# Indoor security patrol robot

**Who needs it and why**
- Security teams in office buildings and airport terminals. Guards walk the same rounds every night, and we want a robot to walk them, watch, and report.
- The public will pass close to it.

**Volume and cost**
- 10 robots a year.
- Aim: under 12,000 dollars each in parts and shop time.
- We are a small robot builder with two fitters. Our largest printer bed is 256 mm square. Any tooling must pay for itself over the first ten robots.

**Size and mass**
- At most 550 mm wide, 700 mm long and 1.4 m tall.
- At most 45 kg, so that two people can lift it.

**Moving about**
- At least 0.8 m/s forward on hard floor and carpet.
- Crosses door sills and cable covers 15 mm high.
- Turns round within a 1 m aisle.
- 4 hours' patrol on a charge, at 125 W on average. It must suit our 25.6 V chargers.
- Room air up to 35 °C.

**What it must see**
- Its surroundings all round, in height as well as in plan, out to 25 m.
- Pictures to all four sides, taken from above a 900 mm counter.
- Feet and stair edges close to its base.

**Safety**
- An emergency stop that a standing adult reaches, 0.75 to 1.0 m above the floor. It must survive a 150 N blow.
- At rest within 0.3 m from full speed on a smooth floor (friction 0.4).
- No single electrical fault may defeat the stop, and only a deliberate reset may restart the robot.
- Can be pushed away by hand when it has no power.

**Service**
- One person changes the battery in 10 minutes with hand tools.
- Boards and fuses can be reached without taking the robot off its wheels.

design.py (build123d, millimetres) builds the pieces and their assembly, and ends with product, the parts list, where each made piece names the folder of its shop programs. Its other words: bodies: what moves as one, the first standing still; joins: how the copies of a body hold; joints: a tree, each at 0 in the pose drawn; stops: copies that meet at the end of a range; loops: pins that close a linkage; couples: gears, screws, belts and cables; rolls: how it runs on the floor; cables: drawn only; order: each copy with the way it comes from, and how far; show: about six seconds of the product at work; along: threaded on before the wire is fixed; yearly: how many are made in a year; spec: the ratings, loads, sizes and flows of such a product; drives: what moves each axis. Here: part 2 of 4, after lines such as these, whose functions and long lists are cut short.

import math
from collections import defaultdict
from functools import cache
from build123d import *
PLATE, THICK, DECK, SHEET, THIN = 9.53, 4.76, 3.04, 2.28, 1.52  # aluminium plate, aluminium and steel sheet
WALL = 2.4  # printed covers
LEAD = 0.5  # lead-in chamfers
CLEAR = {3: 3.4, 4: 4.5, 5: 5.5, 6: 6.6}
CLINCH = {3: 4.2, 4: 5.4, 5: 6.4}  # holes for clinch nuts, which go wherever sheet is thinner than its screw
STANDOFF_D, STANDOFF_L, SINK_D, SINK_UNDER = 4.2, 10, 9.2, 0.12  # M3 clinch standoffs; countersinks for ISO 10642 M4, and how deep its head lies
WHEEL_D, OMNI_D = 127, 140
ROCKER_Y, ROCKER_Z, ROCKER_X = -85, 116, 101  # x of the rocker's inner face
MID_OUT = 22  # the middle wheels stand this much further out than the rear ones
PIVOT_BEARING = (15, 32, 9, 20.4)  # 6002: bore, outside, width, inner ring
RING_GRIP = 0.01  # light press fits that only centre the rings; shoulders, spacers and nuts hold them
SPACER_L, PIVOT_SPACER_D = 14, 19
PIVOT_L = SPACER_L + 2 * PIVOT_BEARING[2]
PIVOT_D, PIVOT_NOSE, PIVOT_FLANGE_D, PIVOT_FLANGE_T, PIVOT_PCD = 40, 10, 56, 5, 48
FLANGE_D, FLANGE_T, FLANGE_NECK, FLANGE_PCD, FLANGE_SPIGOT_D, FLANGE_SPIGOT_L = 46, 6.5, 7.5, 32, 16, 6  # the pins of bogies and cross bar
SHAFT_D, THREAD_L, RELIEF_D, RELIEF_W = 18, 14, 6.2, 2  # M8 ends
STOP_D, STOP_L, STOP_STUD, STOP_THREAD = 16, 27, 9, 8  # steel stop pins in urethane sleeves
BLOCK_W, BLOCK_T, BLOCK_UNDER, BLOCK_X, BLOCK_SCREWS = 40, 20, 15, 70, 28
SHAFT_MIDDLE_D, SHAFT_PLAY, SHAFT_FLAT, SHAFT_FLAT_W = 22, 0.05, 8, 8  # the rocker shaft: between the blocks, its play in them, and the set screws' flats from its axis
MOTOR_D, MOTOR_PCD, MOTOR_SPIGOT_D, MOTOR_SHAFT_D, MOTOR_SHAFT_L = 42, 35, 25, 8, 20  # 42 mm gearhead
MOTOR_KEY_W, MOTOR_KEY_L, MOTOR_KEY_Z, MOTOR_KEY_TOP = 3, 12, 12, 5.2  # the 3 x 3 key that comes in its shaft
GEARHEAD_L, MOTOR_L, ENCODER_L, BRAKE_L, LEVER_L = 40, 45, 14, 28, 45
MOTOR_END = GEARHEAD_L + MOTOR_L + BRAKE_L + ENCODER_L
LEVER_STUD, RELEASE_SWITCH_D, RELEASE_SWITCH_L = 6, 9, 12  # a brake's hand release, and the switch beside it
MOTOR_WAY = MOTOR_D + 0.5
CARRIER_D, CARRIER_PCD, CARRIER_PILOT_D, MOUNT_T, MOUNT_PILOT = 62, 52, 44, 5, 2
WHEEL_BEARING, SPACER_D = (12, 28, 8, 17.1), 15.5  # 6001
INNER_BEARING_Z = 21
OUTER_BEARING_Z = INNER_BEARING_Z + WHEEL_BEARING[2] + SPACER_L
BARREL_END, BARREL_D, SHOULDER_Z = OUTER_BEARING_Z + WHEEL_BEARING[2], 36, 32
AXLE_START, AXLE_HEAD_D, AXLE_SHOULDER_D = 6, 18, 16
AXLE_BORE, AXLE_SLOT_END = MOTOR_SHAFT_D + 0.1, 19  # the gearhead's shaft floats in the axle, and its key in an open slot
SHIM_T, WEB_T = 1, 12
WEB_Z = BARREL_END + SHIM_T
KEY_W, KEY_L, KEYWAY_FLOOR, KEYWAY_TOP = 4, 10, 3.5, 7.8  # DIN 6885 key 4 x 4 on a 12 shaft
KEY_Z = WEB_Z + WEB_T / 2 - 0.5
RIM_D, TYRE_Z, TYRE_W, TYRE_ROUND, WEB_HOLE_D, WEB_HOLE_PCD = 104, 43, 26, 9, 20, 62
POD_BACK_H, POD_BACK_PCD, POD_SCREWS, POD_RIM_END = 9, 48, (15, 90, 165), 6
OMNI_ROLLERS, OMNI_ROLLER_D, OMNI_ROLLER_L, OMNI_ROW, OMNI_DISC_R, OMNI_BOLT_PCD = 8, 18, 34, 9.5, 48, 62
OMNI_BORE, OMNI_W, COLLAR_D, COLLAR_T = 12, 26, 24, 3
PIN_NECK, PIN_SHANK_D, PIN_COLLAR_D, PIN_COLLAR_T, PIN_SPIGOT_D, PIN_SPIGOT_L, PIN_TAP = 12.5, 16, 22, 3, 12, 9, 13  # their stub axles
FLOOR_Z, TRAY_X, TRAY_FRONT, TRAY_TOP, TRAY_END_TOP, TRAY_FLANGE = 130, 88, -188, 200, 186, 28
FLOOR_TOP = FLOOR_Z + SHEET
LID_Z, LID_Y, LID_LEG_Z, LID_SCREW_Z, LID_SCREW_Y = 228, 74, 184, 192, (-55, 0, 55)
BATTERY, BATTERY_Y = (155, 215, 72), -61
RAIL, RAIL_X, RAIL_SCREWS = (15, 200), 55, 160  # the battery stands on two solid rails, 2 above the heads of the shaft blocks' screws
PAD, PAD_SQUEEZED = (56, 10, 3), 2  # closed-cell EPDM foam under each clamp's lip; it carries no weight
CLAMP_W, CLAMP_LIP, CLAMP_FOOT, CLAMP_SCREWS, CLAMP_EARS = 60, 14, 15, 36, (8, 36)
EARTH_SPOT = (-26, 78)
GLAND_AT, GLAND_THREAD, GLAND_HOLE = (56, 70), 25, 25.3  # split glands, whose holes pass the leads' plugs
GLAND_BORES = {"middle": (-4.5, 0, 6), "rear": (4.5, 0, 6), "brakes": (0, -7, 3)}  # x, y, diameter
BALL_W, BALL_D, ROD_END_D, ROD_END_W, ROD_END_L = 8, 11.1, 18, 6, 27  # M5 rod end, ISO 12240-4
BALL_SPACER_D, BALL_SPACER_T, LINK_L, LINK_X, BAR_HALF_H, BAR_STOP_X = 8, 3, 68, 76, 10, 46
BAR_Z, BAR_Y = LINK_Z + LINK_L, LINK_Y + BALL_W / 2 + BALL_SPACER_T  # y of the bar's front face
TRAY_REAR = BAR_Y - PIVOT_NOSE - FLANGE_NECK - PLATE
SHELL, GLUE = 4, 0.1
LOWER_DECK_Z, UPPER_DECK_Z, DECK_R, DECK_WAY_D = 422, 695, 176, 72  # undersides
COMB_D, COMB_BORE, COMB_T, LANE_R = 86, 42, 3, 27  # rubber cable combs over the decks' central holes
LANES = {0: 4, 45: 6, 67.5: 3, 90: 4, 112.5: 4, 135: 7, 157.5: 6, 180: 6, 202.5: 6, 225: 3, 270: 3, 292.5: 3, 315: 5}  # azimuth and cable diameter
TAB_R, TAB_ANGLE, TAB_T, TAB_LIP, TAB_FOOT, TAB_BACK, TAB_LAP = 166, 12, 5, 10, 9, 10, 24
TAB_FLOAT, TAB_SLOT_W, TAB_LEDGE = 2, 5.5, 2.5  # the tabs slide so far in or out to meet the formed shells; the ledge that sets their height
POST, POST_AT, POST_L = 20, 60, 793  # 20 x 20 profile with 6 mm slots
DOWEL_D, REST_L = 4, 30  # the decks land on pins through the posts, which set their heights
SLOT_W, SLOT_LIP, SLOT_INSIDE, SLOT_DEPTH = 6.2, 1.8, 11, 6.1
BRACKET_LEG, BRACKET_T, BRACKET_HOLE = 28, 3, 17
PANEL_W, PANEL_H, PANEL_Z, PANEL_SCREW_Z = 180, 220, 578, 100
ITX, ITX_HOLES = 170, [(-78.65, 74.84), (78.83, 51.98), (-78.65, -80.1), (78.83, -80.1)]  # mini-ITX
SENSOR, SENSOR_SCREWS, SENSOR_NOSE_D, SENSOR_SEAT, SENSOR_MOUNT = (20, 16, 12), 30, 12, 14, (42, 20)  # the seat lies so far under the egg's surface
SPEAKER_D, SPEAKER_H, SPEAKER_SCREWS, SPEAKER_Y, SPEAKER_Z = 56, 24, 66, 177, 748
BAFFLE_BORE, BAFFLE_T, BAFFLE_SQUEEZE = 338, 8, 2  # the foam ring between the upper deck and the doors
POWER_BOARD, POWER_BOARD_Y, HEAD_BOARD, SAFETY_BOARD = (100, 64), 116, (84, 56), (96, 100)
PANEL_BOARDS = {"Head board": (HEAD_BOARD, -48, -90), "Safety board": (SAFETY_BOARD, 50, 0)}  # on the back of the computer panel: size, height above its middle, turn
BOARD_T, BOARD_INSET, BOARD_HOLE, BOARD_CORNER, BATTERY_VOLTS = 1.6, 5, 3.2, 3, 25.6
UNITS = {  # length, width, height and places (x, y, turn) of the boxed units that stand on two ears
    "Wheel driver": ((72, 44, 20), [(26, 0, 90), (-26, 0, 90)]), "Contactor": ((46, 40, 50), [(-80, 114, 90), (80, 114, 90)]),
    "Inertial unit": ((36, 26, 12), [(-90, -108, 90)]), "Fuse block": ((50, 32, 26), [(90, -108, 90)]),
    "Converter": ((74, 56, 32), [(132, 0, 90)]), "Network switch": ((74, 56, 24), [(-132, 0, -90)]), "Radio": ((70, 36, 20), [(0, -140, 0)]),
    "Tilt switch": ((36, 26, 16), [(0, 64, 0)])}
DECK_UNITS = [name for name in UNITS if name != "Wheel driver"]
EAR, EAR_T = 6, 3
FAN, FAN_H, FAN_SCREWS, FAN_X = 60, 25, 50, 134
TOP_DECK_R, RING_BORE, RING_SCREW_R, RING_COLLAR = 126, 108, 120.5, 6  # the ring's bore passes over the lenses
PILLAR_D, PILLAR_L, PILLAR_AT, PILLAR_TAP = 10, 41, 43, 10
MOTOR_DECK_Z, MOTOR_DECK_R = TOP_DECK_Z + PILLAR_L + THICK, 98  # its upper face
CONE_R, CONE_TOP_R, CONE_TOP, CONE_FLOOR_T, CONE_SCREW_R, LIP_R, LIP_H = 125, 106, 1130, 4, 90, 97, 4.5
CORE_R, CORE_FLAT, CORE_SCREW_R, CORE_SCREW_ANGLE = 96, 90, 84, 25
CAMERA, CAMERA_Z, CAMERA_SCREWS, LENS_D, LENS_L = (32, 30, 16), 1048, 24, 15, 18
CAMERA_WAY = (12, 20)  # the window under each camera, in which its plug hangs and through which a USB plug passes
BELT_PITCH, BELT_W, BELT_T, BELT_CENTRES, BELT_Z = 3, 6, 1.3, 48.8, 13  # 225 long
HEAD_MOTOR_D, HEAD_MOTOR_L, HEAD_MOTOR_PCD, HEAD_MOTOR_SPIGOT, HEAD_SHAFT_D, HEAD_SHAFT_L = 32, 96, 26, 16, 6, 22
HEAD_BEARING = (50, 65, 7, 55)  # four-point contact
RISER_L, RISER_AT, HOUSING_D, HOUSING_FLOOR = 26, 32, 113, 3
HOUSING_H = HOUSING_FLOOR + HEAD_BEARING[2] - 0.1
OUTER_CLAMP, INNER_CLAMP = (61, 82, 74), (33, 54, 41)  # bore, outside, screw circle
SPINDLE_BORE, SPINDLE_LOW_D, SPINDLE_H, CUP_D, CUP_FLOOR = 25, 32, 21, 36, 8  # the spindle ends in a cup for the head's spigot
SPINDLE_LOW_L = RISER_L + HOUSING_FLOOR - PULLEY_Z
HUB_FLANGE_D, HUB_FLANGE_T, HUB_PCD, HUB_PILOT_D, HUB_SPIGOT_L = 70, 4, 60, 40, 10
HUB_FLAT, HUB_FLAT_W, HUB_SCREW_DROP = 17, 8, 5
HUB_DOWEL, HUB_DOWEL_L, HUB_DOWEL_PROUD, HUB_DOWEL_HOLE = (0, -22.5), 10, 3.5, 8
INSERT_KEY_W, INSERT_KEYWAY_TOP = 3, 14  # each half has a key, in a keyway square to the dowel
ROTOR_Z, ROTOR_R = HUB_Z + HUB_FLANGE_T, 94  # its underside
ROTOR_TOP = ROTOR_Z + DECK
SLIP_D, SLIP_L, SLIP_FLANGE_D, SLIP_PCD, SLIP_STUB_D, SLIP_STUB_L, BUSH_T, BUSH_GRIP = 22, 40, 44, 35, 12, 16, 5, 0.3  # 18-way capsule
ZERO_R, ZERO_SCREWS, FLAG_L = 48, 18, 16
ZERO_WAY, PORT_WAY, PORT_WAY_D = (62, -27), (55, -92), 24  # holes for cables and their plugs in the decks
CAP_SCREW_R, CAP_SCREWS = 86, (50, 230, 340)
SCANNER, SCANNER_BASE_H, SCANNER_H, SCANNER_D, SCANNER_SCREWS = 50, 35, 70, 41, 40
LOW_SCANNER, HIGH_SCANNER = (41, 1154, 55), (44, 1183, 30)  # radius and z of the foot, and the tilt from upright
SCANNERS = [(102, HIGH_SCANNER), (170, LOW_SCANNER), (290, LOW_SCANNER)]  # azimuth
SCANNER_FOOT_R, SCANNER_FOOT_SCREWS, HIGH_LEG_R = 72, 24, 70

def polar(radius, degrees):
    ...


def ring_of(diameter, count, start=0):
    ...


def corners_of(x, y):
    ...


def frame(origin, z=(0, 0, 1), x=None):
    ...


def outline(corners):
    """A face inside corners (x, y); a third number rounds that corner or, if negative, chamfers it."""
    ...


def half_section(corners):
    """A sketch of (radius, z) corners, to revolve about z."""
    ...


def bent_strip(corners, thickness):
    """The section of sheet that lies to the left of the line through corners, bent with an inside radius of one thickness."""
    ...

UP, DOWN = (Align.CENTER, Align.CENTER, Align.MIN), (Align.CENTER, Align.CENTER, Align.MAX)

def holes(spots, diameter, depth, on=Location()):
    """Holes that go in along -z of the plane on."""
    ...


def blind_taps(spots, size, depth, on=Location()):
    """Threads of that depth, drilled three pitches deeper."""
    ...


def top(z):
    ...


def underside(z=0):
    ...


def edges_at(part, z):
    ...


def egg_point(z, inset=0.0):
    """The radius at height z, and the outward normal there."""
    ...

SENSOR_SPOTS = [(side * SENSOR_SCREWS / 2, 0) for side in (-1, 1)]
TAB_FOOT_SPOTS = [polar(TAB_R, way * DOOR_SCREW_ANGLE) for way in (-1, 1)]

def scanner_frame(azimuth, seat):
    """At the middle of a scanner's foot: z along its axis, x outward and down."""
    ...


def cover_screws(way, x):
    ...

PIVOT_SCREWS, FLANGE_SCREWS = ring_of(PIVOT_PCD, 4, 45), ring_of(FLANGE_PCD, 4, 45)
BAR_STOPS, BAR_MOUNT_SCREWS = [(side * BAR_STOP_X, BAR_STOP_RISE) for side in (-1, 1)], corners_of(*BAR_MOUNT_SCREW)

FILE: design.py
def make_pivot_housing():
    _, outside, width, _ = PIVOT_BEARING
    barrel, seat, flange = PIVOT_D / 2 - 0.02, (outside - RING_GRIP) / 2, PIVOT_NOSE + PLATE
    with BuildPart() as housing:
        revolve(half_section([
            (seat, 0, -LEAD), (barrel, 0, -LEAD), (barrel, flange), (PIVOT_FLANGE_D / 2, flange, -LEAD), (PIVOT_FLANGE_D / 2, flange + PIVOT_FLANGE_T, -LEAD),
            (barrel, flange + PIVOT_FLANGE_T), (barrel, PIVOT_L, -LEAD), (seat, PIVOT_L, -LEAD), (seat, PIVOT_L - width), (seat - 1.5, PIVOT_L - width),
            (seat - 1.5, width), (seat, width)]), Axis.Z)
        holes(PIVOT_SCREWS, CLEAR[4], PIVOT_FLANGE_T, top(flange + PIVOT_FLANGE_T))
    return housing.part


def journal(z, way=1, shoulder=SHAFT_D, bore=PIVOT_BEARING[0], length=PIVOT_L):
    """Corners of a seat for two bearings and of the M8 end beyond it, from a shoulder at z."""
    r, seat = (bore + RING_GRIP) / 2, length - 0.5
    corners = [(shoulder / 2 - 0.01, 0, -LEAD), (r, 0), (r, seat, -LEAD), (RELIEF_D / 2, seat), (RELIEF_D / 2, seat + RELIEF_W),
               (4, seat + RELIEF_W), (4, seat + THREAD_L, -1), (0, seat + THREAD_L)]
    return [(r, z + way * along, *rest) for r, along, *rest in corners]


def make_flanged_pin():
    """Carries a bogie or the cross bar"""
    end, spigot, face = -FLANGE_NECK - FLANGE_SPIGOT_L, FLANGE_SPIGOT_D / 2 - 0.01, FLANGE_T - FLANGE_NECK
    with BuildPart() as pin:
        revolve(half_section([(0, end), (spigot, end, -LEAD), (spigot, -FLANGE_NECK), (FLANGE_D / 2, -FLANGE_NECK, -LEAD), (FLANGE_D / 2, face, -LEAD),
                              (SHAFT_D / 2 - 0.01, face), *journal(0)]), Axis.Z)
        holes(FLANGE_SCREWS, 5, FLANGE_T, top(face))
    return pin.part


def make_pivot_pin():
    """Carries an omni wheel"""
    end, spigot = -PIN_NECK - PIN_SPIGOT_L, PIN_SPIGOT_D / 2 - 0.01
    with BuildPart() as pin:
        revolve(half_section([(0, end), (spigot, end, -LEAD), (spigot, -PIN_NECK), (PIN_COLLAR_D / 2, -PIN_NECK, -LEAD), (PIN_COLLAR_D / 2, PIN_COLLAR_T - PIN_NECK, -LEAD),
                              (PIN_SHANK_D / 2 - 0.01, PIN_COLLAR_T - PIN_NECK), *journal(0, 1, PIN_SHANK_D, OMNI_BORE, OMNI_W)]), Axis.Z)
        blind_taps([(0, 0)], 6, PIN_TAP, underside(end))
    return pin.part


SHAFT_SHOULDER, BLOCK_FACE = ROCKER_X - PIVOT_NOSE, BLOCK_X - BLOCK_T / 2


def make_rocker_shaft():
    """Its thick middle lies between the two blocks, which centres it and takes the end loads; the flats hold it while the nuts are tightened"""
    seat = (SHAFT_D - SHAFT_PLAY) / 2
    end = [(SHAFT_MIDDLE_D / 2, BLOCK_FACE, -0.3), (seat, BLOCK_FACE), (seat, SHAFT_SHOULDER, -LEAD), *journal(SHAFT_SHOULDER)[1:]]
    with BuildPart() as shaft:
        revolve(half_section([(r, -z, *rest) for r, z, *rest in end[::-1]] + end), Axis.Z)
        with Locations(*[(0, -SHAFT_FLAT, side * BLOCK_X) for side in (-1, 1)]):
            Box(SHAFT_D, SHAFT_D, SHAFT_FLAT_W, align=(Align.CENTER, Align.MAX, Align.CENTER), mode=Mode.SUBTRACT)
    return shaft.part


BLOCK_ABOVE = FLOOR_Z - ROCKER_Z


def make_shaft_block():
    """Hangs the rocker shaft under the chassis floor"""
    with BuildPart() as block:
        extrude(outline([(-BLOCK_W / 2, BLOCK_ABOVE), (-BLOCK_W / 2, -BLOCK_UNDER, 8), (BLOCK_W / 2, -BLOCK_UNDER, 8), (BLOCK_W / 2, BLOCK_ABOVE)]), BLOCK_T)
        holes([(0, 0)], SHAFT_D, BLOCK_T, top(BLOCK_T))
        blind_taps([(side * BLOCK_SCREWS / 2, 0) for side in (-1, 1)], 5, 12, frame((0, BLOCK_ABOVE, BLOCK_T / 2), (0, 1, 0), (1, 0, 0)))
        holes([(0, 0)], 5, BLOCK_UNDER, frame((0, -BLOCK_UNDER, BLOCK_T / 2), (0, -1, 0)))
    return block.part


def tube(bore, outside, length, edge=0.3):
    with BuildPart() as ring:
        revolve(half_section([(bore / 2, 0, -edge), (outside / 2, 0, -edge), (outside / 2, length, -edge), (bore / 2, length, -edge)]), Axis.Z)
    return ring.part


def make_bearing_spacer():
    return tube(12.2, SPACER_D, SPACER_L)


def make_pivot_spacer():
    return tube(PIVOT_BEARING[0] + 0.2, PIVOT_SPACER_D, SPACER_L)


def make_pivot_washer():
    return tube(8.4, PIVOT_SPACER_D, COLLAR_T)


def make_ball_spacer():
    return tube(5.2, BALL_SPACER_D, BALL_SPACER_T, 0.2)


LINK_POST_D, LINK_POST_L = 16, ROCKER_X - LINK_X - BALL_W / 2


def make_link_post():
    """Screwed on the rocker's tail, it holds a link's lower eye inside the rear cover"""
    r, nose, neck = LINK_POST_D / 2, BALL_SPACER_D / 2, LINK_POST_L - BALL_SPACER_T
    with BuildPart() as post:
        revolve(half_section([(2.6, 0, -0.2), (r, 0, -LEAD), (r, neck - (r - nose)), (nose, neck), (nose, LINK_POST_L, -0.2), (2.6, LINK_POST_L, -0.2)]), Axis.Z)
    return post.part


def make_axle_collar():
    """The brass cap on the inner side of each omni wheel; its nose bears on the inner ring alone."""
    with BuildPart() as collar:
        revolve(half_section([(4.2, 0), (7.5, 0), (7.5, 0.8), (COLLAR_D / 2, 0.8), (COLLAR_D / 2, COLLAR_T, -0.8), (4.2, COLLAR_T)]), Axis.Z)
    return collar.part


LINK_THREAD, LINK_COLLAR = 14, 2


def make_link_rod():
    """M5 right-hand at both ends; a rod end is screwed in or out by half turns until the body stands level, then locked"""
    end = [(4, LINK_COLLAR, -LEAD), (1.9, LINK_COLLAR), (1.9, LINK_COLLAR + RELIEF_W), (2.5, LINK_COLLAR + RELIEF_W), (2.5, LINK_COLLAR + LINK_THREAD, -0.6), (0, LINK_COLLAR + LINK_THREAD)]
    with BuildPart() as rod:
        revolve(half_section([(r, -z, *rest) for r, z, *rest in end[::-1]] + end), Axis.Z)
    return rod.part


# ================================================================ wheel module
def motor_mount(reach):
    """Centres the gearhead and the carrier on each other, reach away from the beam."""
    pilot, face = CARRIER_PILOT_D / 2 - 0.02, MOUNT_T + MOUNT_PILOT
    back = [(MOTOR_SPIGOT_D / 2 + 0.02, 0, -LEAD)] + ([(MOTOR_WAY / 2, 0), (MOTOR_WAY / 2, -reach, -LEAD)] if reach else [])
    with BuildPart() as mount:
        revolve(half_section([*back, (CARRIER_D / 2, -reach, -LEAD), (CARRIER_D / 2, MOUNT_T, -LEAD), (pilot, MOUNT_T), (pilot, face, -LEAD),
                              (MOTOR_SPIGOT_D / 2 + 0.02, face)]), Axis.Z)
        holes(ring_of(MOTOR_PCD, 4), CLEAR[4], face, top(face))
        holes(ring_of(CARRIER_PCD, 4, 45), CLEAR[4], MOUNT_T + reach, top(MOUNT_T))
    return mount.part


def make_motor_plate():
    return motor_mount(0)


def make_motor_cup():
    return motor_mount(MID_OUT)


def make_wheel_carrier():
    _, outside, width, _ = WHEEL_BEARING
    seat, pocket = (outside - RING_GRIP) / 2, MOUNT_T + 8
    with BuildPart() as carrier:
        revolve(half_section([
            (CARRIER_PILOT_D / 2, MOUNT_T, -LEAD), (CARRIER_D / 2, MOUNT_T, -LEAD), (CARRIER_D / 2, SHOULDER_Z, -LEAD), (BARREL_D / 2, SHOULDER_Z),
            (BARREL_D / 2, BARREL_END, -LEAD), (seat, BARREL_END, -LEAD), (seat, OUTER_BEARING_Z), (seat - 2, OUTER_BEARING_Z), (seat - 2, INNER_BEARING_Z + width),
            (seat, INNER_BEARING_Z + width), (seat, INNER_BEARING_Z - 1), (seat + 2, pocket), (CARRIER_PILOT_D / 2, pocket)]), Axis.Z)
        holes(ring_of(CARRIER_PCD, 4, 45), CLEAR[4], SHOULDER_Z - MOUNT_T, top(SHOULDER_Z))
        blind_taps(ring_of(POD_BACK_PCD, 2), 3, 8, top(SHOULDER_Z))
    return carrier.part


AXLE_END, AXLE_TAP = WEB_Z + WEB_T - 0.5, 14


def make_wheel_axle():
    """The carrier's bearings alone locate it, so that the gearhead passes on torque and bears no thrust"""
    seat = (WHEEL_BEARING[0] + RING_GRIP) / 2
    with BuildPart() as axle:
        revolve(half_section([
            (0, MOTOR_SHAFT_L + 1), (AXLE_BORE / 2, MOTOR_SHAFT_L + 1), (AXLE_BORE / 2, AXLE_START, -LEAD), (AXLE_HEAD_D / 2, AXLE_START, -LEAD),
            (AXLE_HEAD_D / 2, INNER_BEARING_Z - 1.5, -0.3), (AXLE_SHOULDER_D / 2, INNER_BEARING_Z - 1.5), (AXLE_SHOULDER_D / 2, INNER_BEARING_Z, -0.3),
            (seat, INNER_BEARING_Z), (seat, BARREL_END - 0.5), (5.99, BARREL_END), (5.99, AXLE_END, -LEAD), (0, AXLE_END)]), Axis.Z)
        blind_taps([(0, 0)], 5, AXLE_TAP, top(AXLE_END))
        with BuildSketch(Plane((MOTOR_KEY_W, 0, AXLE_START), x_dir=(0, 0, 1), z_dir=(1, 0, 0))):
            SlotOverall(2 * (AXLE_SLOT_END - AXLE_START), MOTOR_KEY_W)
        extrude(amount=AXLE_HEAD_D / 2, mode=Mode.SUBTRACT)
        with BuildSketch(Plane((KEYWAY_FLOOR, 0, KEY_Z), x_dir=(0, 0, 1), z_dir=(1, 0, 0))):
            SlotOverall(KEY_L, KEY_W)
        extrude(amount=KEY_W, mode=Mode.SUBTRACT)
    return axle.part


def make_wheel_hub():
    rim, start, end = RIM_D / 2, TYRE_Z - 1.5, TYRE_Z + TYRE_W
    with BuildPart() as hub:
        revolve(half_section([(6, WEB_Z, -LEAD), (rim - 5, WEB_Z, 2), (rim - 5, start, -LEAD), (rim + 2, start), (rim + 2, TYRE_Z), (rim, TYRE_Z), (rim, end, -1),
                              (rim - 5, end, -LEAD), (rim - 5, WEB_Z + WEB_T, 2), (6, WEB_Z + WEB_T)]), Axis.Z)
        holes(ring_of(WEB_HOLE_PCD, 6, 30), WEB_HOLE_D, WEB_T, top(WEB_Z + WEB_T))
        with Locations((KEYWAY_TOP / 2, 0, WEB_Z)):
            Box(KEYWAY_TOP, KEY_W, WEB_T, align=UP, mode=Mode.SUBTRACT)
    return hub.part


def make_tyre():
    bore = RIM_D / 2 + 0.05
    with BuildPart() as tyre:
        revolve(half_section([(bore, -TYRE_W / 2), (WHEEL_D / 2, -TYRE_W / 2, TYRE_ROUND), (WHEEL_D / 2, TYRE_W / 2, TYRE_ROUND), (bore, TYRE_W / 2)]), Axis.Z)
    return tyre.part


# ================================================================ chassis box
CLAMP_H, CLAMP_SPOTS = THICK + BATTERY[2] + PAD_SQUEEZED, [(side * CLAMP_SCREWS / 2, SHEET + CLAMP_FOOT - 7) for side in (-1, 1)]
CLAMPS = [Pos(0, BATTERY_Y, FLOOR_TOP) * Rot(0, 0, turn) * Pos(0, BATTERY[1] / 2 + 0.5) for turn in (0, 180)]  # rear, front
FLOOR_NUT_SPOTS = [clamp * Pos(*spot) for clamp in CLAMPS for spot in CLAMP_SPOTS] + [Pos(*EARTH_SPOT, FLOOR_TOP)]
BLOCK_SPOTS = [(x, ROCKER_Y + y) for x, y in corners_of(BLOCK_X, BLOCK_SCREWS / 2)]
GLANDS = {side: Pos(side * GLAND_AT[0], GLAND_AT[1], FLOOR_TOP) for side in (1, -1)}
RAIL_SPOTS = [(x, BATTERY_Y + y) for x, y in corners_of(RAIL_X, RAIL_SCREWS / 2)]


def sideways(side, x, y, z):
    """A frame with z outward on that side and y up."""
    return frame((side * x, y, z), (side, 0, 0), (0, side, 0))


def rearward(y, z):
    return frame((0, y, z), (0, 1, 0), (-1, 0, 0))


def make_chassis_tray():
    """Open at the front, where the battery slides out; at the rear two flanges take the cross bar's load straight into the walls"""
    bend, flange = 2 * SHEET + 1.5, TRAY_X - TRAY_FLANGE  # floor and flanges stop short of the corners
    with BuildPart() as tray:
        sides = bent_strip([(-TRAY_X, TRAY_TOP), (-TRAY_X, FLOOR_Z), (TRAY_X, FLOOR_Z), (TRAY_X, TRAY_TOP)], SHEET)
        extrude(Plane.XZ.offset(-TRAY_FRONT) * sides, TRAY_REAR - TRAY_FRONT - bend, dir=(0, 1, 0))
        for corners in ([(TRAY_X, 0), (TRAY_X, TRAY_REAR), (flange, TRAY_REAR)], [(-flange, TRAY_REAR), (-TRAY_X, TRAY_REAR), (-TRAY_X, 0)]):
            extrude(top(FLOOR_Z + bend) * bent_strip(corners, SHEET), TRAY_TOP - FLOOR_Z - bend)
        extrude(Plane.YZ * outline([(TRAY_FRONT, TRAY_END_TOP), (TRAY_FRONT + 18, TRAY_TOP), (TRAY_FRONT, TRAY_TOP)]), TRAY_X, both=True, mode=Mode.SUBTRACT)
        holes(BLOCK_SPOTS, CLEAR[5], SHEET, top(FLOOR_TOP))
        holes(FLOOR_NUT_SPOTS + cover_screws(1, TRAY_X) + cover_screws(-1, TRAY_X), CLINCH[4], SHEET)
        holes(GLANDS.values(), GLAND_HOLE, SHEET)
        holes(RAIL_SPOTS, CLEAR[4], SHEET, top(FLOOR_TOP))
        holes(BAR_MOUNT_SCREWS, CLEAR[5], SHEET, rearward(TRAY_REAR, BAR_Z))
        holes([sideways(side, TRAY_X, y, LID_SCREW_Z) for side in (-1, 1) for y in LID_SCREW_Y], CLEAR[4], SHEET)
    return tray.part


def unit_frames(name, z):
    return [Pos(x, y, z) * Rot(0, 0, turn) for x, y, turn in UNITS[name][1]]


def unit_screws(name, z):
    return [unit * Pos(side * (UNITS[name][0][0] / 2 + EAR), 0) for unit in unit_frames(name, z) for side in (-1, 1)]


LID_X = TRAY_X - SHEET
GUSSET_SPOTS = corners_of(POST_AT, POST_AT - POST / 2 - BRACKET_HOLE)


def make_chassis_lid():
    """The saddle that closes the tray, carries the four posts and cools the wheel drivers"""
    with BuildPart() as lid:
        extrude(Plane.XZ * bent_strip([(LID_X, LID_LEG_Z), (LID_X, LID_Z), (-LID_X, LID_Z), (-LID_X, LID_LEG_Z)], THICK), LID_Y, both=True)
        holes(corners_of(POST_AT, POST_AT), CLEAR[5], THICK, top(LID_Z))
        holes(GUSSET_SPOTS, CLINCH[5], THICK, top(LID_Z))
        holes(unit_screws("Wheel driver", LID_Z), 4, THICK)
        holes([sideways(side, LID_X, y, LID_SCREW_Z) for side in (-1, 1) for y in LID_SCREW_Y], 4, THICK)
    return lid.part


def make_battery_clamp():
    """Holds one end of the battery between its ears and presses it down on its rails"""
    half = BATTERY[0] / 2 + 0.5
    with BuildPart() as clamp:
        extrude(Plane.YZ * bent_strip([(-CLAMP_LIP, CLAMP_H), (0, CLAMP_H), (0, 0), (SHEET + CLAMP_FOOT, 0)], SHEET), CLAMP_W / 2, both=True)
        extrude(top(CLAMP_EARS[0]) * bent_strip([(-half, -CLAMP_LIP), (-half, 0), (half, 0), (half, -CLAMP_LIP)], SHEET), CLAMP_EARS[1] - CLAMP_EARS[0])
        holes(CLAMP_SPOTS, CLEAR[4], SHEET, top(SHEET))
    return clamp.part


def make_battery_rail():
    with BuildPart() as rail:
        with BuildSketch():
            RectangleRounded(*RAIL, 3)
        extrude(amount=THICK)
        holes([(0, side * RAIL_SCREWS / 2) for side in (-1, 1)], 4, THICK, top(THICK))
    return rail.part


def make_battery_pad():
    with BuildPart() as pad:
        with BuildSketch():
            RectangleRounded(*PAD[:2], 3)
        extrude(amount=PAD[2])
    return pad.part


# ================================================================ frame
POST_BORE, POST_TAP = 4.2, 14
REST_HEIGHTS = [z - DOWEL_D / 2 - LID_Z for z in (LOWER_DECK_Z, UPPER_DECK_Z)]


def post_section():
    half, lip, floor = POST / 2, POST / 2 - SLOT_LIP, POST / 2 - SLOT_DEPTH
    slot = [(lip, SLOT_W / 2), (lip, SLOT_INSIDE / 2), (lip - 1.5, SLOT_INSIDE / 2), (floor, 2.7)]
    side = [(half, -half + 1), (half, -SLOT_W / 2), *[(x, -y) for x, y in slot], *slot[::-1], (half, SLOT_W / 2), (half, half - 1)]
    return [corner for turn in (lambda x, y: (x, y), lambda x, y: (-y, x), lambda x, y: (-x, -y), lambda x, y: (y, -x)) for corner in (turn(*c) for c in side)]


def make_post():
    with BuildPart() as post:
        extrude(outline(post_section()), POST_L)
        holes([(0, 0)], POST_BORE, POST_L, top(POST_L))
        holes([top(POST_L), underside()], 5, POST_TAP)
        holes([rearward(POST / 2, z) for z in REST_HEIGHTS], DOWEL_D, POST)
    return post.part


BRACKET_SPOTS = corners_of(POST_AT + POST / 2 + BRACKET_HOLE, POST_AT)
TAB_SPOTS, TABS = ring_of(2 * TAB_R, 4, 45), [Rot(0, 0, 45 + 90 * k) for k in range(4)]


def board_holes(size, y=0):
    return [(u, y + v) for u, v in corners_of(size[0] / 2 - BOARD_INSET, size[1] / 2 - BOARD_INSET)]


def deck_blank():
    with BuildSketch() as sketch:
        Circle(DECK_R)
        Circle(DECK_WAY_D / 2, mode=Mode.SUBTRACT)
        with Locations(*corners_of(POST_AT, POST_AT)):
            RectangleRounded(POST + 1, POST + 1, 1, mode=Mode.SUBTRACT)
    return sketch.sketch


def make_lower_deck():
    blank = deck_blank()
    with BuildPart() as deck:
        extrude(blank, THICK)
        holes(BRACKET_SPOTS, CLINCH[5], THICK, top(THICK))
        with BuildSketch():
            with Locations(*[tab * Pos(TAB_R, 0) for tab in TABS]):
                SlotCenterToCenter(2 * TAB_FLOAT, TAB_SLOT_W)
        extrude(amount=THICK, mode=Mode.SUBTRACT)
        holes(unit_screws("Wheel driver", THICK)[1::2], 8, THICK)  # for the key of the drivers' rear screws
        holes(board_holes(POWER_BOARD, POWER_BOARD_Y), STANDOFF_D, THICK, top(THICK))
        holes([spot for name in DECK_UNITS for spot in unit_screws(name, THICK)], 4, THICK)
    return deck.part


FAN_SPOTS = [(FAN_SCREWS / 2, FAN_SCREWS / 2), (-FAN_SCREWS / 2, -FAN_SCREWS / 2)]
SPEAKER_SPOTS = ring_of(SPEAKER_SCREWS, 2)
SPEAKER_FOOT_SPOTS = [(x, SPEAKER_Y - 20) for x, _ in SPEAKER_SPOTS]


def make_upper_deck():
    blank = deck_blank()
    with BuildPart() as deck:
        extrude(blank, THICK)
        holes(BRACKET_SPOTS, CLINCH[5], THICK, top(THICK))
        holes([tab * Pos(*spot) for tab in TABS for spot in TAB_FOOT_SPOTS], 4, THICK, top(THICK))
        for side in (-1, 1):
            holes([(side * FAN_X, 0)], FAN - 3, THICK, top(THICK))
            holes(FAN_SPOTS, 4, THICK, Pos(side * FAN_X, 0, THICK))
            holes([(side * PORT_WAY[0], PORT_WAY[1])], PORT_WAY_D, THICK, top(THICK))
        holes(SPEAKER_FOOT_SPOTS, 4, THICK, top(THICK))
    return deck.part


def make_baffle():
    """Stuck under the upper deck's rim and pressed by the doors, it keeps the fans' air from turning back"""
    with BuildPart() as baffle:
        with BuildSketch():
            Circle(round(egg_point(UPPER_DECK_Z, SHELL)[0]) + BAFFLE_SQUEEZE)
            Circle(BAFFLE_BORE / 2, mode=Mode.SUBTRACT)
        extrude(amount=BAFFLE_T)
    return baffle.part


def make_cable_comb():
    """Each cable is pressed sideways into its keyhole, which keeps it off the deck's edge and takes its weight off the plugs"""
    with BuildPart() as comb:
        with BuildSketch():
            Circle(COMB_D / 2)
            RegularPolygon(COMB_BORE / 2, 8, mode=Mode.SUBTRACT)
            for azimuth, d in LANES.items():
                with Locations(Rot(0, 0, azimuth) * Pos(LANE_R, 0)):
                    Circle(d / 2, mode=Mode.SUBTRACT)
                    Rectangle(LANE_R / 2, d - 1.5, align=(Align.MAX, Align.CENTER), mode=Mode.SUBTRACT)
        extrude(amount=COMB_T)
    return comb.part


def make_speaker_bracket():
    """Holds the loudspeaker close behind its grille"""
    foot, face = UPPER_DECK_Z + THICK, rearward(SPEAKER_Y, SPEAKER_Z)
    with BuildPart() as bracket:
        extrude(Plane.YZ * bent_strip([(SPEAKER_Y - 28, foot), (SPEAKER_Y, foot), (SPEAKER_Y, SPEAKER_Z + 32)], DECK), SPEAKER_SCREWS / 2 + 7, both=True)
        holes(SPEAKER_FOOT_SPOTS, CLEAR[4], DECK, top(foot + DECK))
        holes([(0, 0)], SPEAKER_D - 4, DECK, face)
        holes(SPEAKER_SPOTS, CLINCH[4], DECK, face)
    return bracket.part

def panel_back(name):
    """Where a board lies on the back of the computer panel."""
    _, rise, turn = PANEL_BOARDS[name]
    return top(DECK) * Rot(0, 180, 0) * Pos(0, rise) * Rot(0, 0, turn)


def make_computer_panel():
    """It also braces the two front posts"""
    with BuildPart() as panel:
        with BuildSketch():
            RectangleRounded(PANEL_W, PANEL_H, 6)
        extrude(amount=DECK)
        holes(corners_of(POST_AT, PANEL_SCREW_Z), CLEAR[5], DECK, top(DECK))
        holes(ITX_HOLES, STANDOFF_D, DECK, top(DECK))
        for name, (size, _, _) in PANEL_BOARDS.items():
            holes(board_holes(size), STANDOFF_D, DECK, panel_back(name) * top(DECK))
    return panel.part


def make_top_deck():
    with BuildPart() as deck:
        Cylinder(TOP_DECK_R, THICK, align=UP)
        with BuildSketch():  # way for the cables and the head motor
            with Locations((0, 12)):
                RectangleRounded(64, 112, 20)
            with PolarLocations(CORE_FLAT - WALL - CAMERA[2] / 2, 4):
                RectangleRounded(*CAMERA_WAY, 2)
        extrude(amount=THICK, mode=Mode.SUBTRACT)
        holes([ZERO_WAY], PORT_WAY_D, THICK, top(THICK))
        holes(corners_of(POST_AT, POST_AT), CLEAR[5], THICK, top(THICK))
        holes(corners_of(PILLAR_AT, PILLAR_AT), CLEAR[4], THICK, top(THICK))
        holes(ring_of(2 * RING_SCREW_R, 4, 45), 4, THICK, top(THICK))
        holes(ring_of(2 * CORE_SCREW_R, 2, CORE_SCREW_ANGLE), 3, THICK, top(THICK))
    return deck.part


# ================================================================ head drive
def make_pillar():
    with BuildPart() as pillar:
        revolve(half_section([(0, 0), (PILLAR_D / 2, 0, -LEAD), (PILLAR_D / 2, PILLAR_L, -LEAD), (0, PILLAR_L)]), Axis.Z)
        blind_taps([top(PILLAR_L), underside()], 4, PILLAR_TAP)
    return pillar.part


def make_riser():
    return tube(CLEAR[4], PILLAR_D, RISER_L)


HEAD_MOTOR_SPOTS = [(x, y + BELT_CENTRES) for x, y in ring_of(HEAD_MOTOR_PCD, 2)]


def make_motor_deck():
    with BuildPart() as deck:
        Cylinder(MOTOR_DECK_R, THICK, align=UP)
        with BuildSketch():  # slots, to tension the belt
            with Locations((0, BELT_CENTRES)):
                SlotCenterToCenter(3, HEAD_MOTOR_SPIGOT + 0.4, rotation=90)
            with Locations(*HEAD_MOTOR_SPOTS):
                SlotCenterToCenter(3, CLEAR[3], rotation=90)
        extrude(amount=THICK, mode=Mode.SUBTRACT)
        holes([(0, 0)], SLIP_STUB_D + 4, THICK, top(THICK))
        holes([ZERO_WAY], PORT_WAY_D, THICK, top(THICK))
        holes(ring_of(SLIP_PCD, 3, 30), 3, THICK, top(THICK))
        holes(corners_of(PILLAR_AT, PILLAR_AT), CLEAR[4], THICK, top(THICK))
        holes(corners_of(RISER_AT, RISER_AT), 4, THICK, top(THICK))
        holes(ring_of(2 * CONE_SCREW_R, 4), 3, THICK, top(THICK))
    return deck.part


ZERO_SPOTS = [(ZERO_R, side * ZERO_SCREWS / 2) for side in (-1, 1)]
KEY_HOLE_D = 6  # over the head motor's screws, so that the belt is tensioned in place


def make_bearing_housing():
    seat = HEAD_BEARING[1] / 2
    with BuildPart() as housing:
        revolve(half_section([(OUTER_CLAMP[0] / 2, 0, -LEAD), (HOUSING_D / 2, 0, -LEAD), (HOUSING_D / 2, HOUSING_H, -LEAD), (seat, HOUSING_H, -LEAD),
                              (seat, HOUSING_FLOOR), (OUTER_CLAMP[0] / 2, HOUSING_FLOOR)]), Axis.Z)
        holes(corners_of(RISER_AT, RISER_AT), CLEAR[4], HOUSING_H, top(HOUSING_H))
        holes(ring_of(OUTER_CLAMP[2], 4) + ZERO_SPOTS, 3, HOUSING_H, top(HOUSING_H))
        holes(HEAD_MOTOR_SPOTS, KEY_HOLE_D, HOUSING_H, top(HOUSING_H))
    return housing.part


def clamp_ring(bore, outside, screws):
    with BuildPart() as ring:
        with BuildSketch():
            Circle(outside / 2)
            Circle(bore / 2, mode=Mode.SUBTRACT)
        extrude(amount=THIN)
        holes(ring_of(screws, 4), CLEAR[3], THIN, top(THIN))
    return ring.part


def make_outer_clamp():
    return clamp_ring(*OUTER_CLAMP)


def make_inner_clamp():
    return clamp_ring(*INNER_CLAMP)


def connector_keyway(z0, z1):
    with Locations((0, 0, z0)):
        Box(INSERT_KEYWAY_TOP, INSERT_KEY_W, z1 - z0, align=(Align.MIN, Align.CENTER, Align.MIN), mode=Mode.SUBTRACT)


def make_spindle():
    """Hollow, for the scanners' leads; z = 0 is the underside of its bearing. The set screw stays in it when the head is off"""
    seat, low, collar = HEAD_BEARING[0] / 2 + 0.005, SPINDLE_LOW_D / 2 - 0.01, INNER_CLAMP[1] / 2
    with BuildPart() as spindle:
        revolve(half_section([
            (SPINDLE_BORE / 2, -SPINDLE_LOW_L, -LEAD), (low, -SPINDLE_LOW_L, -LEAD), (low, 0.1), (seat, 0.1, -LEAD), (seat, HEAD_BEARING[2]), (collar, HEAD_BEARING[2]),
            (collar, SPINDLE_H, -LEAD), (CUP_D / 2, SPINDLE_H, -1), (CUP_D / 2, CUP_FLOOR), (SPINDLE_BORE / 2, CUP_FLOOR, -LEAD)]), Axis.Z)
        connector_keyway(-SPINDLE_LOW_L, CUP_FLOOR)
        blind_taps(ring_of(INNER_CLAMP[2], 4), 3, 6, underside(0.1))
        holes([HUB_DOWEL], DOWEL_D, HUB_DOWEL_HOLE, top(SPINDLE_H))
        drilled = DOWEL_D / 2 - 0.1  # the drill goes past the reamer's end
        revolve(Pos(*HUB_DOWEL, SPINDLE_H - HUB_DOWEL_HOLE) * half_section([(0, 0), (0, -0.5 - 0.6 * drilled), (drilled, -0.5), (drilled, 0)]),
                Axis((*HUB_DOWEL, 0), (0, 0, 1)), mode=Mode.SUBTRACT)
        holes([rearward(collar, SPINDLE_H - HUB_SCREW_DROP)], 5, collar - HUB_FLAT)
    return spindle.part


def make_rotor_hub():
    """Its spigot centres the head, the spindle's dowel clocks and drives it, and the set screw clamps it by its flat"""
    spigot, pilot = CUP_D / 2 - 0.02, HUB_FLANGE_T + 2
    with BuildPart() as hub:
        revolve(half_section([(SPINDLE_BORE / 2, -HUB_SPIGOT_L, -LEAD), (spigot, -HUB_SPIGOT_L, -LEAD), (spigot, 0), (HUB_FLANGE_D / 2, 0, -LEAD), (HUB_FLANGE_D / 2, HUB_FLANGE_T, -LEAD),
                              (HUB_PILOT_D / 2, HUB_FLANGE_T), (HUB_PILOT_D / 2, pilot, -LEAD), (SPINDLE_BORE / 2, pilot, -LEAD)]), Axis.Z)
        connector_keyway(-HUB_SPIGOT_L, pilot)
        holes(ring_of(HUB_PCD, 3, 48), 4, HUB_FLANGE_T, top(HUB_FLANGE_T))
        holes([HUB_DOWEL], DOWEL_D + 0.1, HUB_FLANGE_T, top(HUB_FLANGE_T))
        with Locations(rearward(HUB_FLAT, -HUB_SPIGOT_L)):
            Box(CUP_D, 2 * HUB_FLAT_W, 3, align=UP, mode=Mode.SUBTRACT)
    return hub.part


def make_drive_bush():
    """Turns the slip ring's rotor without loading its bearings"""
    with BuildPart() as bush:
        with BuildSketch():
            Circle(SPINDLE_BORE / 2 + BUSH_GRIP)
            Circle(SLIP_STUB_D / 2 - BUSH_GRIP, mode=Mode.SUBTRACT)
        extrude(amount=BUSH_T)
    return bush.part


FOOT_SPOTS = [(SCANNER_FOOT_R, side * SCANNER_FOOT_SCREWS / 2) for side in (-1, 1)]
HIGH_FOOT_SPOTS = [(HIGH_LEG_R - 14, y) for _, y in FOOT_SPOTS]


def foot_spots(seat):
    return HIGH_FOOT_SPOTS if seat is HIGH_SCANNER else FOOT_SPOTS


def make_rotor_plate():
    with BuildPart() as plate:
        Cylinder(ROTOR_R, DECK, align=UP)
        holes([(0, 0)], HUB_PILOT_D + 0.3, DECK, top(DECK))
        holes(ring_of(HUB_PCD, 3, 48), CLEAR[4], DECK, top(DECK))
        holes([polar(CAP_SCREW_R, azimuth) for azimuth in CAP_SCREWS], CLEAR[3], DECK, top(DECK))
        holes([(ZERO_R, 0)], 3, DECK, top(DECK))  # the shank of a screw is the zero switch's flag
        for azimuth, seat in SCANNERS:
            holes(foot_spots(seat), CLEAR[3], DECK, Rot(0, 0, azimuth) * top(DECK))
    return plate.part


def scanner_bracket(seat):
    """Bent sheet from the rotor plate to the scanner's foot."""
    r, z, tilt = seat
    down = Vector(*polar(1, -tilt))
    foot = Vector(r, z)
    tip = foot - down * 9
    if seat is HIGH_SCANNER:
        corners = [(HIGH_LEG_R - 22, ROTOR_TOP), (HIGH_LEG_R, ROTOR_TOP), tuple(foot + down * ((HIGH_LEG_R - r) / down.X))[:2], tuple(tip)[:2]]
    else:
        floor = ROTOR_TOP + SHEET
        corners = [(SCANNER_FOOT_R + 7, floor), tuple(foot + down * ((floor - z) / down.Y))[:2], tuple(tip)[:2]]
    with BuildPart() as bracket:
        extrude(Plane.XZ * bent_strip(corners, SHEET), SCANNER / 2, both=True)
        holes(foot_spots(seat), CLINCH[3], SHEET, top(ROTOR_TOP + SHEET))
        holes([(0, side * SCANNER_SCREWS / 2) for side in (-1, 1)], CLEAR[3], SHEET, scanner_frame(0, seat))
    return bracket.part


def make_low_bracket():
    return scanner_bracket(LOW_SCANNER)


def make_high_bracket():
    return scanner_bracket(HIGH_SCANNER)


# ================================================================ circuit boards
def bare_board(size):
    with BuildPart() as board:
        with BuildSketch():
            RectangleRounded(*size, BOARD_CORNER)
        extrude(amount=BOARD_T)
        holes(board_holes(size), BOARD_HOLE, BOARD_T, top(BOARD_T))
    return board.part


def make_power_board():
    return bare_board(POWER_BOARD)


def make_head_board():
    return bare_board(HEAD_BOARD)


def make_safety_board():
    return bare_board(SAFETY_BOARD)


# ================================================================ standard parts
def hexagon(across_flats, z, height, mode=Mode.ADD):
    extrude(top(z) * outline(ring_of(across_flats / math.cos(math.pi / 6), 6)), height, mode=mode)


@cache
def screw(standard, size, length):
    """ISO 4762 cap, ISO 7380 button or pan-head tapping screw."""
    head, high, key = {"ISO4762": {3: (5.5, 3, 2.5), 4: (7, 4, 3), 5: (8.5, 5, 4)},
                       "ISO7380": {3: (5.7, 1.65, 2), 4: (7.6, 2.2, 2.5), 5: (9.5, 2.75, 3), 6: (10.5, 3.3, 4)},
                       "TAPPING": {2.9: (5.5, 2.4, 2)}}[standard][size]
    crown = [(head / 2, high, -size / 10)] if standard == "ISO4762" else [(head / 2, high * 0.2), (head * 0.42, high * 0.55), (head * 0.26, high)]
    with BuildPart() as part:
        revolve(half_section([(0, -length), (size / 2, -length, -size / 9), (size / 2, 0), (head / 2, 0), *crown, (0, high)]), Axis.Z)
        hexagon(key, high * 0.45, high, Mode.SUBTRACT)
    return part.part


def sunk_screw(length):
    """ISO 10642 M4."""
    with BuildPart() as part:
        revolve(half_section([(0, -length), (2, -length, -0.4), (2, -2.48), (4.48, 0), (0, 0)]), Axis.Z)
        hexagon(2.5, -1.76, 2, Mode.SUBTRACT)
    return part.part


def set_screw(size, length):
    with BuildPart() as part:
        revolve(half_section([(0, -length), (size / 2, -length, -size / 9), (size / 2, 0), (0, 0)]), Axis.Z)
        hexagon(size / 2, -length * 0.4, length, Mode.SUBTRACT)
    return part.part


def nut(size, across_flats, height, crown=0.0):
    with BuildPart() as part:
        hexagon(across_flats, 0, height)
        if crown:
            Cylinder(across_flats * 0.45, height + crown, align=UP)
        holes([(0, 0)], size, height + crown, top(height + crown))
    return part.part


def plain_ring(bore, outside, z0, z1):
    with BuildPart() as part:
        revolve(half_section([(bore / 2, z0), (outside / 2, z0), (outside / 2, z1), (bore / 2, z1)]), Axis.Z)
    return part.part


def inner_ring(bearing):
    return plain_ring(bearing[0], bearing[3], 0, bearing[2])


def outer_ring(bearing):
    return tube(bearing[3] + 0.6, bearing[1], bearing[2])


def turned(corners):
    with BuildPart() as part:
        revolve(half_section(corners), Axis.Z)
    return part.part


def clinch_nut(size):
    body, high = {3: (6.3, 1.5), 4: (7.9, 2), 5: (8.7, 2)}[size]
    return turned([(size / 2, -0.9), (CLINCH[size] / 2, -0.9), (CLINCH[size] / 2, 0), (body / 2, 0), (body / 2, high), (size / 2, high)])


def grommet(hole):
    r = hole / 2
    return turned([(r - 2.8, -2), (r + 1, -2, 0.8), (r + 1, 0), (r, 0), (r, THICK), (r + 2.5, THICK), (r + 2.5, THICK + 2, 0.8), (r - 2.8, THICK + 2)])


def dowel(length):
    return turned([(0, 0), (DOWEL_D / 2, 0, -0.4), (DOWEL_D / 2, length, -0.4), (0, length)])


GLAND_H, GLAND_THREAD_L = 20, 10


def make_cable_gland():
    """Body, cap and seal come in halves that close round the leads; they are drawn shut"""
    r = GLAND_THREAD / 2
    with BuildPart() as gland:
        revolve(half_section([(0, -GLAND_THREAD_L), (r, -GLAND_THREAD_L, -1), (r, 6), (r + 2, 6), (r + 2, GLAND_H, 3), (0, GLAND_H)]), Axis.Z)
        hexagon(29, 0, 4)
        for x, y, d in GLAND_BORES.values():
            holes([(x, y)], d, GLAND_H + GLAND_THREAD_L, top(GLAND_H))
    return gland.part


def make_stop_pin():
    with BuildPart() as pin:
        revolve(half_section([(0, -STOP_STUD), (STOP_THREAD / 2, -STOP_STUD, -0.8), (STOP_THREAD / 2, 0), (STOP_D / 2, 0), (STOP_D / 2, STOP_L, -1), (0, STOP_L)]), Axis.Z)
        hexagon(5, STOP_L - 4, 4, Mode.SUBTRACT)
    return pin.part


def make_key():
    with BuildPart() as key:
        with BuildSketch():
            SlotOverall(KEY_L, KEY_W)
        extrude(amount=KEY_W)
    return key.part


def make_rod_end():
    """The eye's axis is z, and the shank points along x."""
    with BuildPart() as end:
        Cylinder(ROD_END_D / 2, ROD_END_W)
        with Locations((7, 0, 0)):
            Box(10, 9, ROD_END_W, align=(Align.MIN, Align.CENTER, Align.CENTER))
        with Locations(frame((ROD_END_L, 0, 0), (1, 0, 0))):
            Cylinder(4.5, 15, align=DOWN)
        holes([(0, 0)], 5, 12, frame((ROD_END_L, 0, 0), (1, 0, 0)))
        Sphere(BALL_D / 2 + 0.03, mode=Mode.SUBTRACT)
    return end.part


def make_rod_end_ball():
    with BuildPart() as ball:
        Sphere(BALL_D / 2)
        Box(BALL_D + 1, BALL_D + 1, BALL_W, mode=Mode.INTERSECT)
        holes([(0, 0)], 5.02, BALL_W, top(BALL_W / 2))
    return ball.part


def make_corner_bracket():
    """One leg lies along x on the deck, the other stands against the post."""
    leg, t = BRACKET_LEG, BRACKET_T
    with BuildPart() as bracket:
        extrude(Plane.XZ * outline([(0, 0), (leg, 0), (leg, t), (t, leg), (0, leg)]), POST / 2, both=True)
        with Locations((t, 0, t)):
            Box(leg, POST - 5, leg, align=(Align.MIN, Align.CENTER, Align.MIN), mode=Mode.SUBTRACT)
        holes([Pos(BRACKET_HOLE, 0, t), frame((t, 0, BRACKET_HOLE), (1, 0, 0))], CLEAR[5], t)
    return bracket.part


def make_slot_nut():
    """z = 0 is the post's face, and y runs along the slot."""
    with BuildPart() as part:
        shoulder = [(2.9, -0.6), (2.9, -SLOT_LIP), (5, -SLOT_LIP), (5, -3.4), (3.4, -5)]
        extrude(Plane.XZ * outline(shoulder + [(-x, z) for x, z in shoulder[::-1]]), 5, both=True)
        holes([(0, 0)], 5, 6)
    return part.part


# ================================================================ bought units
MOTOR_PLUG_R, SMALL_PLUG, SCANNER_PLUG_X = 20.5, (8, 8, 3), -18
LEVER_SEAT, RELEASE_SEAT = (frame((MOTOR_D / 2 - 1, 0, -GEARHEAD_L - MOTOR_L - BRAKE_L * share), (1, 0, 0)) for share in (0.25, 0.75))


def make_wheel_motor():
    """Gearhead, brushless motor, brake and encoder, from the mounting face back."""
    r, brake, end = MOTOR_D / 2, -GEARHEAD_L - MOTOR_L, -MOTOR_END
    with BuildPart() as motor:
        revolve(half_section([
            (4.2, 2), (MOTOR_SPIGOT_D / 2, 2), (MOTOR_SPIGOT_D / 2, 0), (r, 0, -LEAD), (r, -GEARHEAD_L), (r - 1, -GEARHEAD_L), (r - 1, -GEARHEAD_L - 3), (r, -GEARHEAD_L - 3),
            (r, brake), (r - 1, brake), (r - 1, brake - BRAKE_L), (r - 3, brake - BRAKE_L), (r - 3, end, 2), (0, end), (0, -6), (4.2, -6)]), Axis.Z)
        holes(ring_of(MOTOR_PCD, 4), 4, 8)
        with Locations(frame((MOTOR_PLUG_R, 0, end + ENCODER_L / 2), (1, 0, 0))):  # keyed socket, inside the case's circle so that the motor passes through its seat
            Cylinder(4.5, 8, align=DOWN)
        holes([LEVER_SEAT], 4, LEVER_STUD + 1)
        holes([RELEASE_SEAT], 5, LEVER_STUD + 1)
    return motor.part


def make_brake_lever():
    """Pushed over its detent, it holds the brake open, so that the robot rolls without power."""
    return turned([(0, -LEVER_STUD), (2, -LEVER_STUD, -0.4), (2, 0), (3, 0), (3, LEVER_L - 14), (5, LEVER_L - 12), (5, LEVER_L, 3), (0, LEVER_L)])


def make_release_switch():
    """Screwed into the brake, where its plunger feels the hand release's yoke; its contact is shut only while the lever is home."""
    r = RELEASE_SWITCH_D / 2
    with BuildPart() as switch:
        revolve(half_section([(0, -LEVER_STUD), (2.5, -LEVER_STUD, -0.4), (2.5, 0), (r, 0), (r, RELEASE_SWITCH_L, -LEAD), (0, RELEASE_SWITCH_L)]), Axis.Z)
        hexagon(RELEASE_SWITCH_D + 1, 1, 4)
    return switch.part


def keyed_shaft():
    with BuildPart() as shaft:
        revolve(half_section([(0, -5.9), (MOTOR_SHAFT_D / 2, -5.9), (MOTOR_SHAFT_D / 2, MOTOR_SHAFT_L, -LEAD), (0, MOTOR_SHAFT_L)]), Axis.Z)
        with BuildSketch(Plane((0, 0, MOTOR_KEY_Z), x_dir=(0, 0, 1), z_dir=(1, 0, 0))):
            SlotOverall(MOTOR_KEY_L, MOTOR_KEY_W - 0.02)
        extrude(amount=MOTOR_KEY_TOP)
    return shaft.part


def flatted_shaft(diameter, length, flat):
    with BuildPart() as shaft:
        revolve(half_section([(0, -5.9), (diameter / 2, -5.9), (diameter / 2, length, -LEAD), (0, length)]), Axis.Z)
        with Locations((flat, 0, 6)):
            Box(diameter, diameter, length, align=(Align.MIN, Align.CENTER, Align.MIN), mode=Mode.SUBTRACT)
    return shaft.part


OMNI_PIN_R = (OMNI_D - OMNI_ROLLER_D) / 2


@cache
def make_omni_rollers():
    """One row of barrel rollers on their pins."""
    half = OMNI_ROLLER_L / 2
    end_r = math.sqrt((OMNI_D / 2) ** 2 - half ** 2) - OMNI_PIN_R
    with BuildPart() as roller:
        with BuildSketch():
            with BuildLine():
                side = ThreePointArc((end_r, -half), (OMNI_ROLLER_D / 2, 0), (end_r, half))
                Polyline(side @ 1, (0, half), (0, -half), side @ 0)
            make_face()
        revolve(axis=Axis.Y)
    with BuildPart() as row:
        with BuildSketch():
            RegularPolygon(OMNI_PIN_R + 1.5, OMNI_ROLLERS, major_radius=False, rotation=180 / OMNI_ROLLERS)
            RegularPolygon(OMNI_PIN_R - 1.5, OMNI_ROLLERS, major_radius=False, rotation=180 / OMNI_ROLLERS, mode=Mode.SUBTRACT)
        extrude(amount=1.5, both=True)
        with PolarLocations(OMNI_PIN_R, OMNI_ROLLERS):
            add(roller.part)
    return row.part


OMNI_ROWS = [Pos(0, 0, OMNI_W / 2 + way * OMNI_ROW) * Rot(0, 0, turn) for way, turn in ((1, 0), (-1, 180 / OMNI_ROLLERS))]


def make_omni_wheel():
    rows = make_omni_rollers()
    with BuildPart() as wheel:
        revolve(half_section([(8.2, 0), (OMNI_DISC_R, 0), (OMNI_DISC_R, 7), (20, 7), (20, OMNI_W - 7), (OMNI_DISC_R, OMNI_W - 7), (OMNI_DISC_R, OMNI_W), (8.2, OMNI_W)]), Axis.Z)
        for row in OMNI_ROWS:
            with Locations(*[row * Rot(0, 0, (k + 0.5) * 360 / OMNI_ROLLERS) * Pos(OMNI_PIN_R - 4, 0) for k in range(OMNI_ROLLERS)]):
                Box(24, 6, 7)
            add(row * rows, mode=Mode.SUBTRACT)
        holes(ring_of(OMNI_BOLT_PCD, 4, 20), 5, OMNI_W, top(OMNI_W))
    return wheel.part


def make_omni_bolt():
    with BuildPart() as bolt:
        Cylinder(2.5, OMNI_W + 3, align=UP)
        hexagon(9, OMNI_W, 4)
    return bolt.part


PLUG, BATTERY_PLUG = (12, 9, 5), (38, -29)


def plugs(spots, size=PLUG):
    """Keyed sockets that stand out along z of each place."""
    with Locations(*spots):
        Box(*size, align=UP)


def make_battery():
    with BuildPart() as pack:
        Box(*BATTERY, align=UP)
        fillet(pack.edges(), 3)
        plugs([(side * BATTERY_PLUG[0], BATTERY_PLUG[1], BATTERY[2]) for side in (-1, 0, 1)])  # charging, data, supply
    return pack.part


SENSOR_PLUG = underside(-SENSOR[2])


def make_floor_sensor():
    """It looks along z, out of a nose that ends just under the egg's surface."""
    with BuildPart() as sensor:
        Box(*SENSOR, align=DOWN)
        with BuildSketch():
            SlotOverall(SENSOR_SCREWS + 10, 10)
        extrude(amount=-EAR_T)
        Cylinder(SENSOR_NOSE_D / 2, SENSOR_SEAT - 0.5, align=UP)
        chamfer(edges_at(sensor, SENSOR_SEAT - 0.5), LEAD)
        holes(SENSOR_SPOTS, CLEAR[3], EAR_T)
        plugs([SENSOR_PLUG], SMALL_PLUG)
    return sensor.part


UNIT_PLUGS = {
    "Wheel driver": {"motor 1": (26, 11), "motor 2": (26, -11), "power": (0, 0), "bus 1": (-26, 11), "bus 2": (-26, -11), "safe 1": (0, 14), "safe 2": (0, -14)},
    "Contactor": {"in": (12, -6), "control": (12, 10), "out 1": (-12, -6), "out 2": (-12, 10)},
    "Inertial unit": {"data": (0, 0)},
    "Tilt switch": {"contact": (0, 0)},
    "Converter": {"in": (24, 14), "out": (-24, 14)},
    "Fuse block": {"in": (16, -8), "network": (0, -8), "scanners": (-16, -8), "computer": (0, 8), "radio": (-16, 8)},
    "Network switch": {"scanner 1": (-26, 14), "scanner 2": (-10, 14), "scanner 3": (6, 14), "computer": (24, 14), "supply": (6, -14), "radio": (24, -14)},
    "Radio": {"supply": (16, 0), "data": (-16, 0)}}


def boxed_unit(name):
    """A case on two ears, with its sockets on top."""
    length, width, height = UNITS[name][0]
    with BuildPart() as unit:
        Box(length, width, height, align=UP)
        fillet(unit.edges().filter_by(Axis.Z), 3)
        with BuildSketch():
            SlotOverall(length + 4 * EAR, 2 * EAR)
        extrude(amount=EAR_T)
        holes([(side * (length / 2 + EAR), 0) for side in (-1, 1)], CLEAR[4], EAR_T, top(EAR_T))
        plugs([Pos(*spot, height) for spot in UNIT_PLUGS[name].values()])
        if name == "Contactor":
            holes([TAP_SPOT], 4, TAP_STUD + 1, top(height))
    return unit.part


TAP_SPOT, TAP_STUD, TAP_FUSE_D, TAP_FUSE_L = (-12, -15.5), 5, 9, 28  # a contactor's threaded load terminal, and the fuse holder on it


def make_tap_fuse():
    """It guards the thin core that brings a contactor's load side to the safety board."""
    r = TAP_FUSE_D / 2
    return turned([(0, -TAP_STUD), (2, -TAP_STUD, -0.4), (2, 0), (r, 0), (r, TAP_FUSE_L, -1), (0, TAP_FUSE_L)])


COMPUTER_PORT_Y, COMPUTER_PORT_Z, SINK_H, SINK_TAP = 80, 12, 32, 8


def make_computer():
    with BuildPart() as computer:
        Box(ITX, ITX, BOARD_T, align=UP)
        holes(ITX_HOLES, 3.5, BOARD_T, top(BOARD_T))
        with Locations((0, 0, BOARD_T)):  # heat sink
            Box(90, 90, 6, align=UP)
            with GridLocations(8, 1, 12, 1):
                Box(2, 90, SINK_H, align=UP)
            with Locations(*FAN_SPOTS):
                Cylinder(4.5, SINK_H, align=UP)
        holes(FAN_SPOTS, 4, SINK_TAP, top(BOARD_T + SINK_H))
        with Locations((0, COMPUTER_PORT_Y - 10, BOARD_T), (0, 10 - COMPUTER_PORT_Y, BOARD_T)):  # rows of sockets
            Box(136, 20, 20, align=UP)
        with Locations((62, 0, BOARD_T)):  # memory
            Box(8, 76, 26, align=UP)
    return computer.part


def make_fan():
    with BuildPart() as fan:
        with BuildSketch():
            RectangleRounded(FAN, FAN, 4)
            Circle(FAN / 2 - 1.5, mode=Mode.SUBTRACT)
        extrude(amount=FAN_H)
        Cylinder(13, FAN_H - 2, align=UP)
        for turn in (0, 90):
            Box(FAN - 2, 3, 2, align=UP, rotation=(0, 0, turn))
        with Locations(*[Rot(0, 0, 360 * k / 7) * Pos(19, 0, FAN_H / 2) * Rot(40, 0, 0) for k in range(7)]):
            Box(15, 15, 1.2)
        holes(corners_of(FAN_SCREWS / 2, FAN_SCREWS / 2), CLEAR[4], FAN_H, top(FAN_H))
    return fan.part


def make_speaker():
    with BuildPart() as speaker:
        revolve(half_section([(0, -SPEAKER_H), (16, -SPEAKER_H), (16, -SPEAKER_H / 2), (SPEAKER_D / 2 - 3, 0), (SPEAKER_D / 2, 0), (SPEAKER_D / 2, EAR_T), (SPEAKER_D / 2 - 4, EAR_T), (8, -7), (0, -5)]), Axis.Z)
        with Locations(*SPEAKER_SPOTS):
            Cylinder(EAR + 1, EAR_T, align=UP)
        holes(SPEAKER_SPOTS, CLEAR[4], EAR_T, top(EAR_T))
    return speaker.part
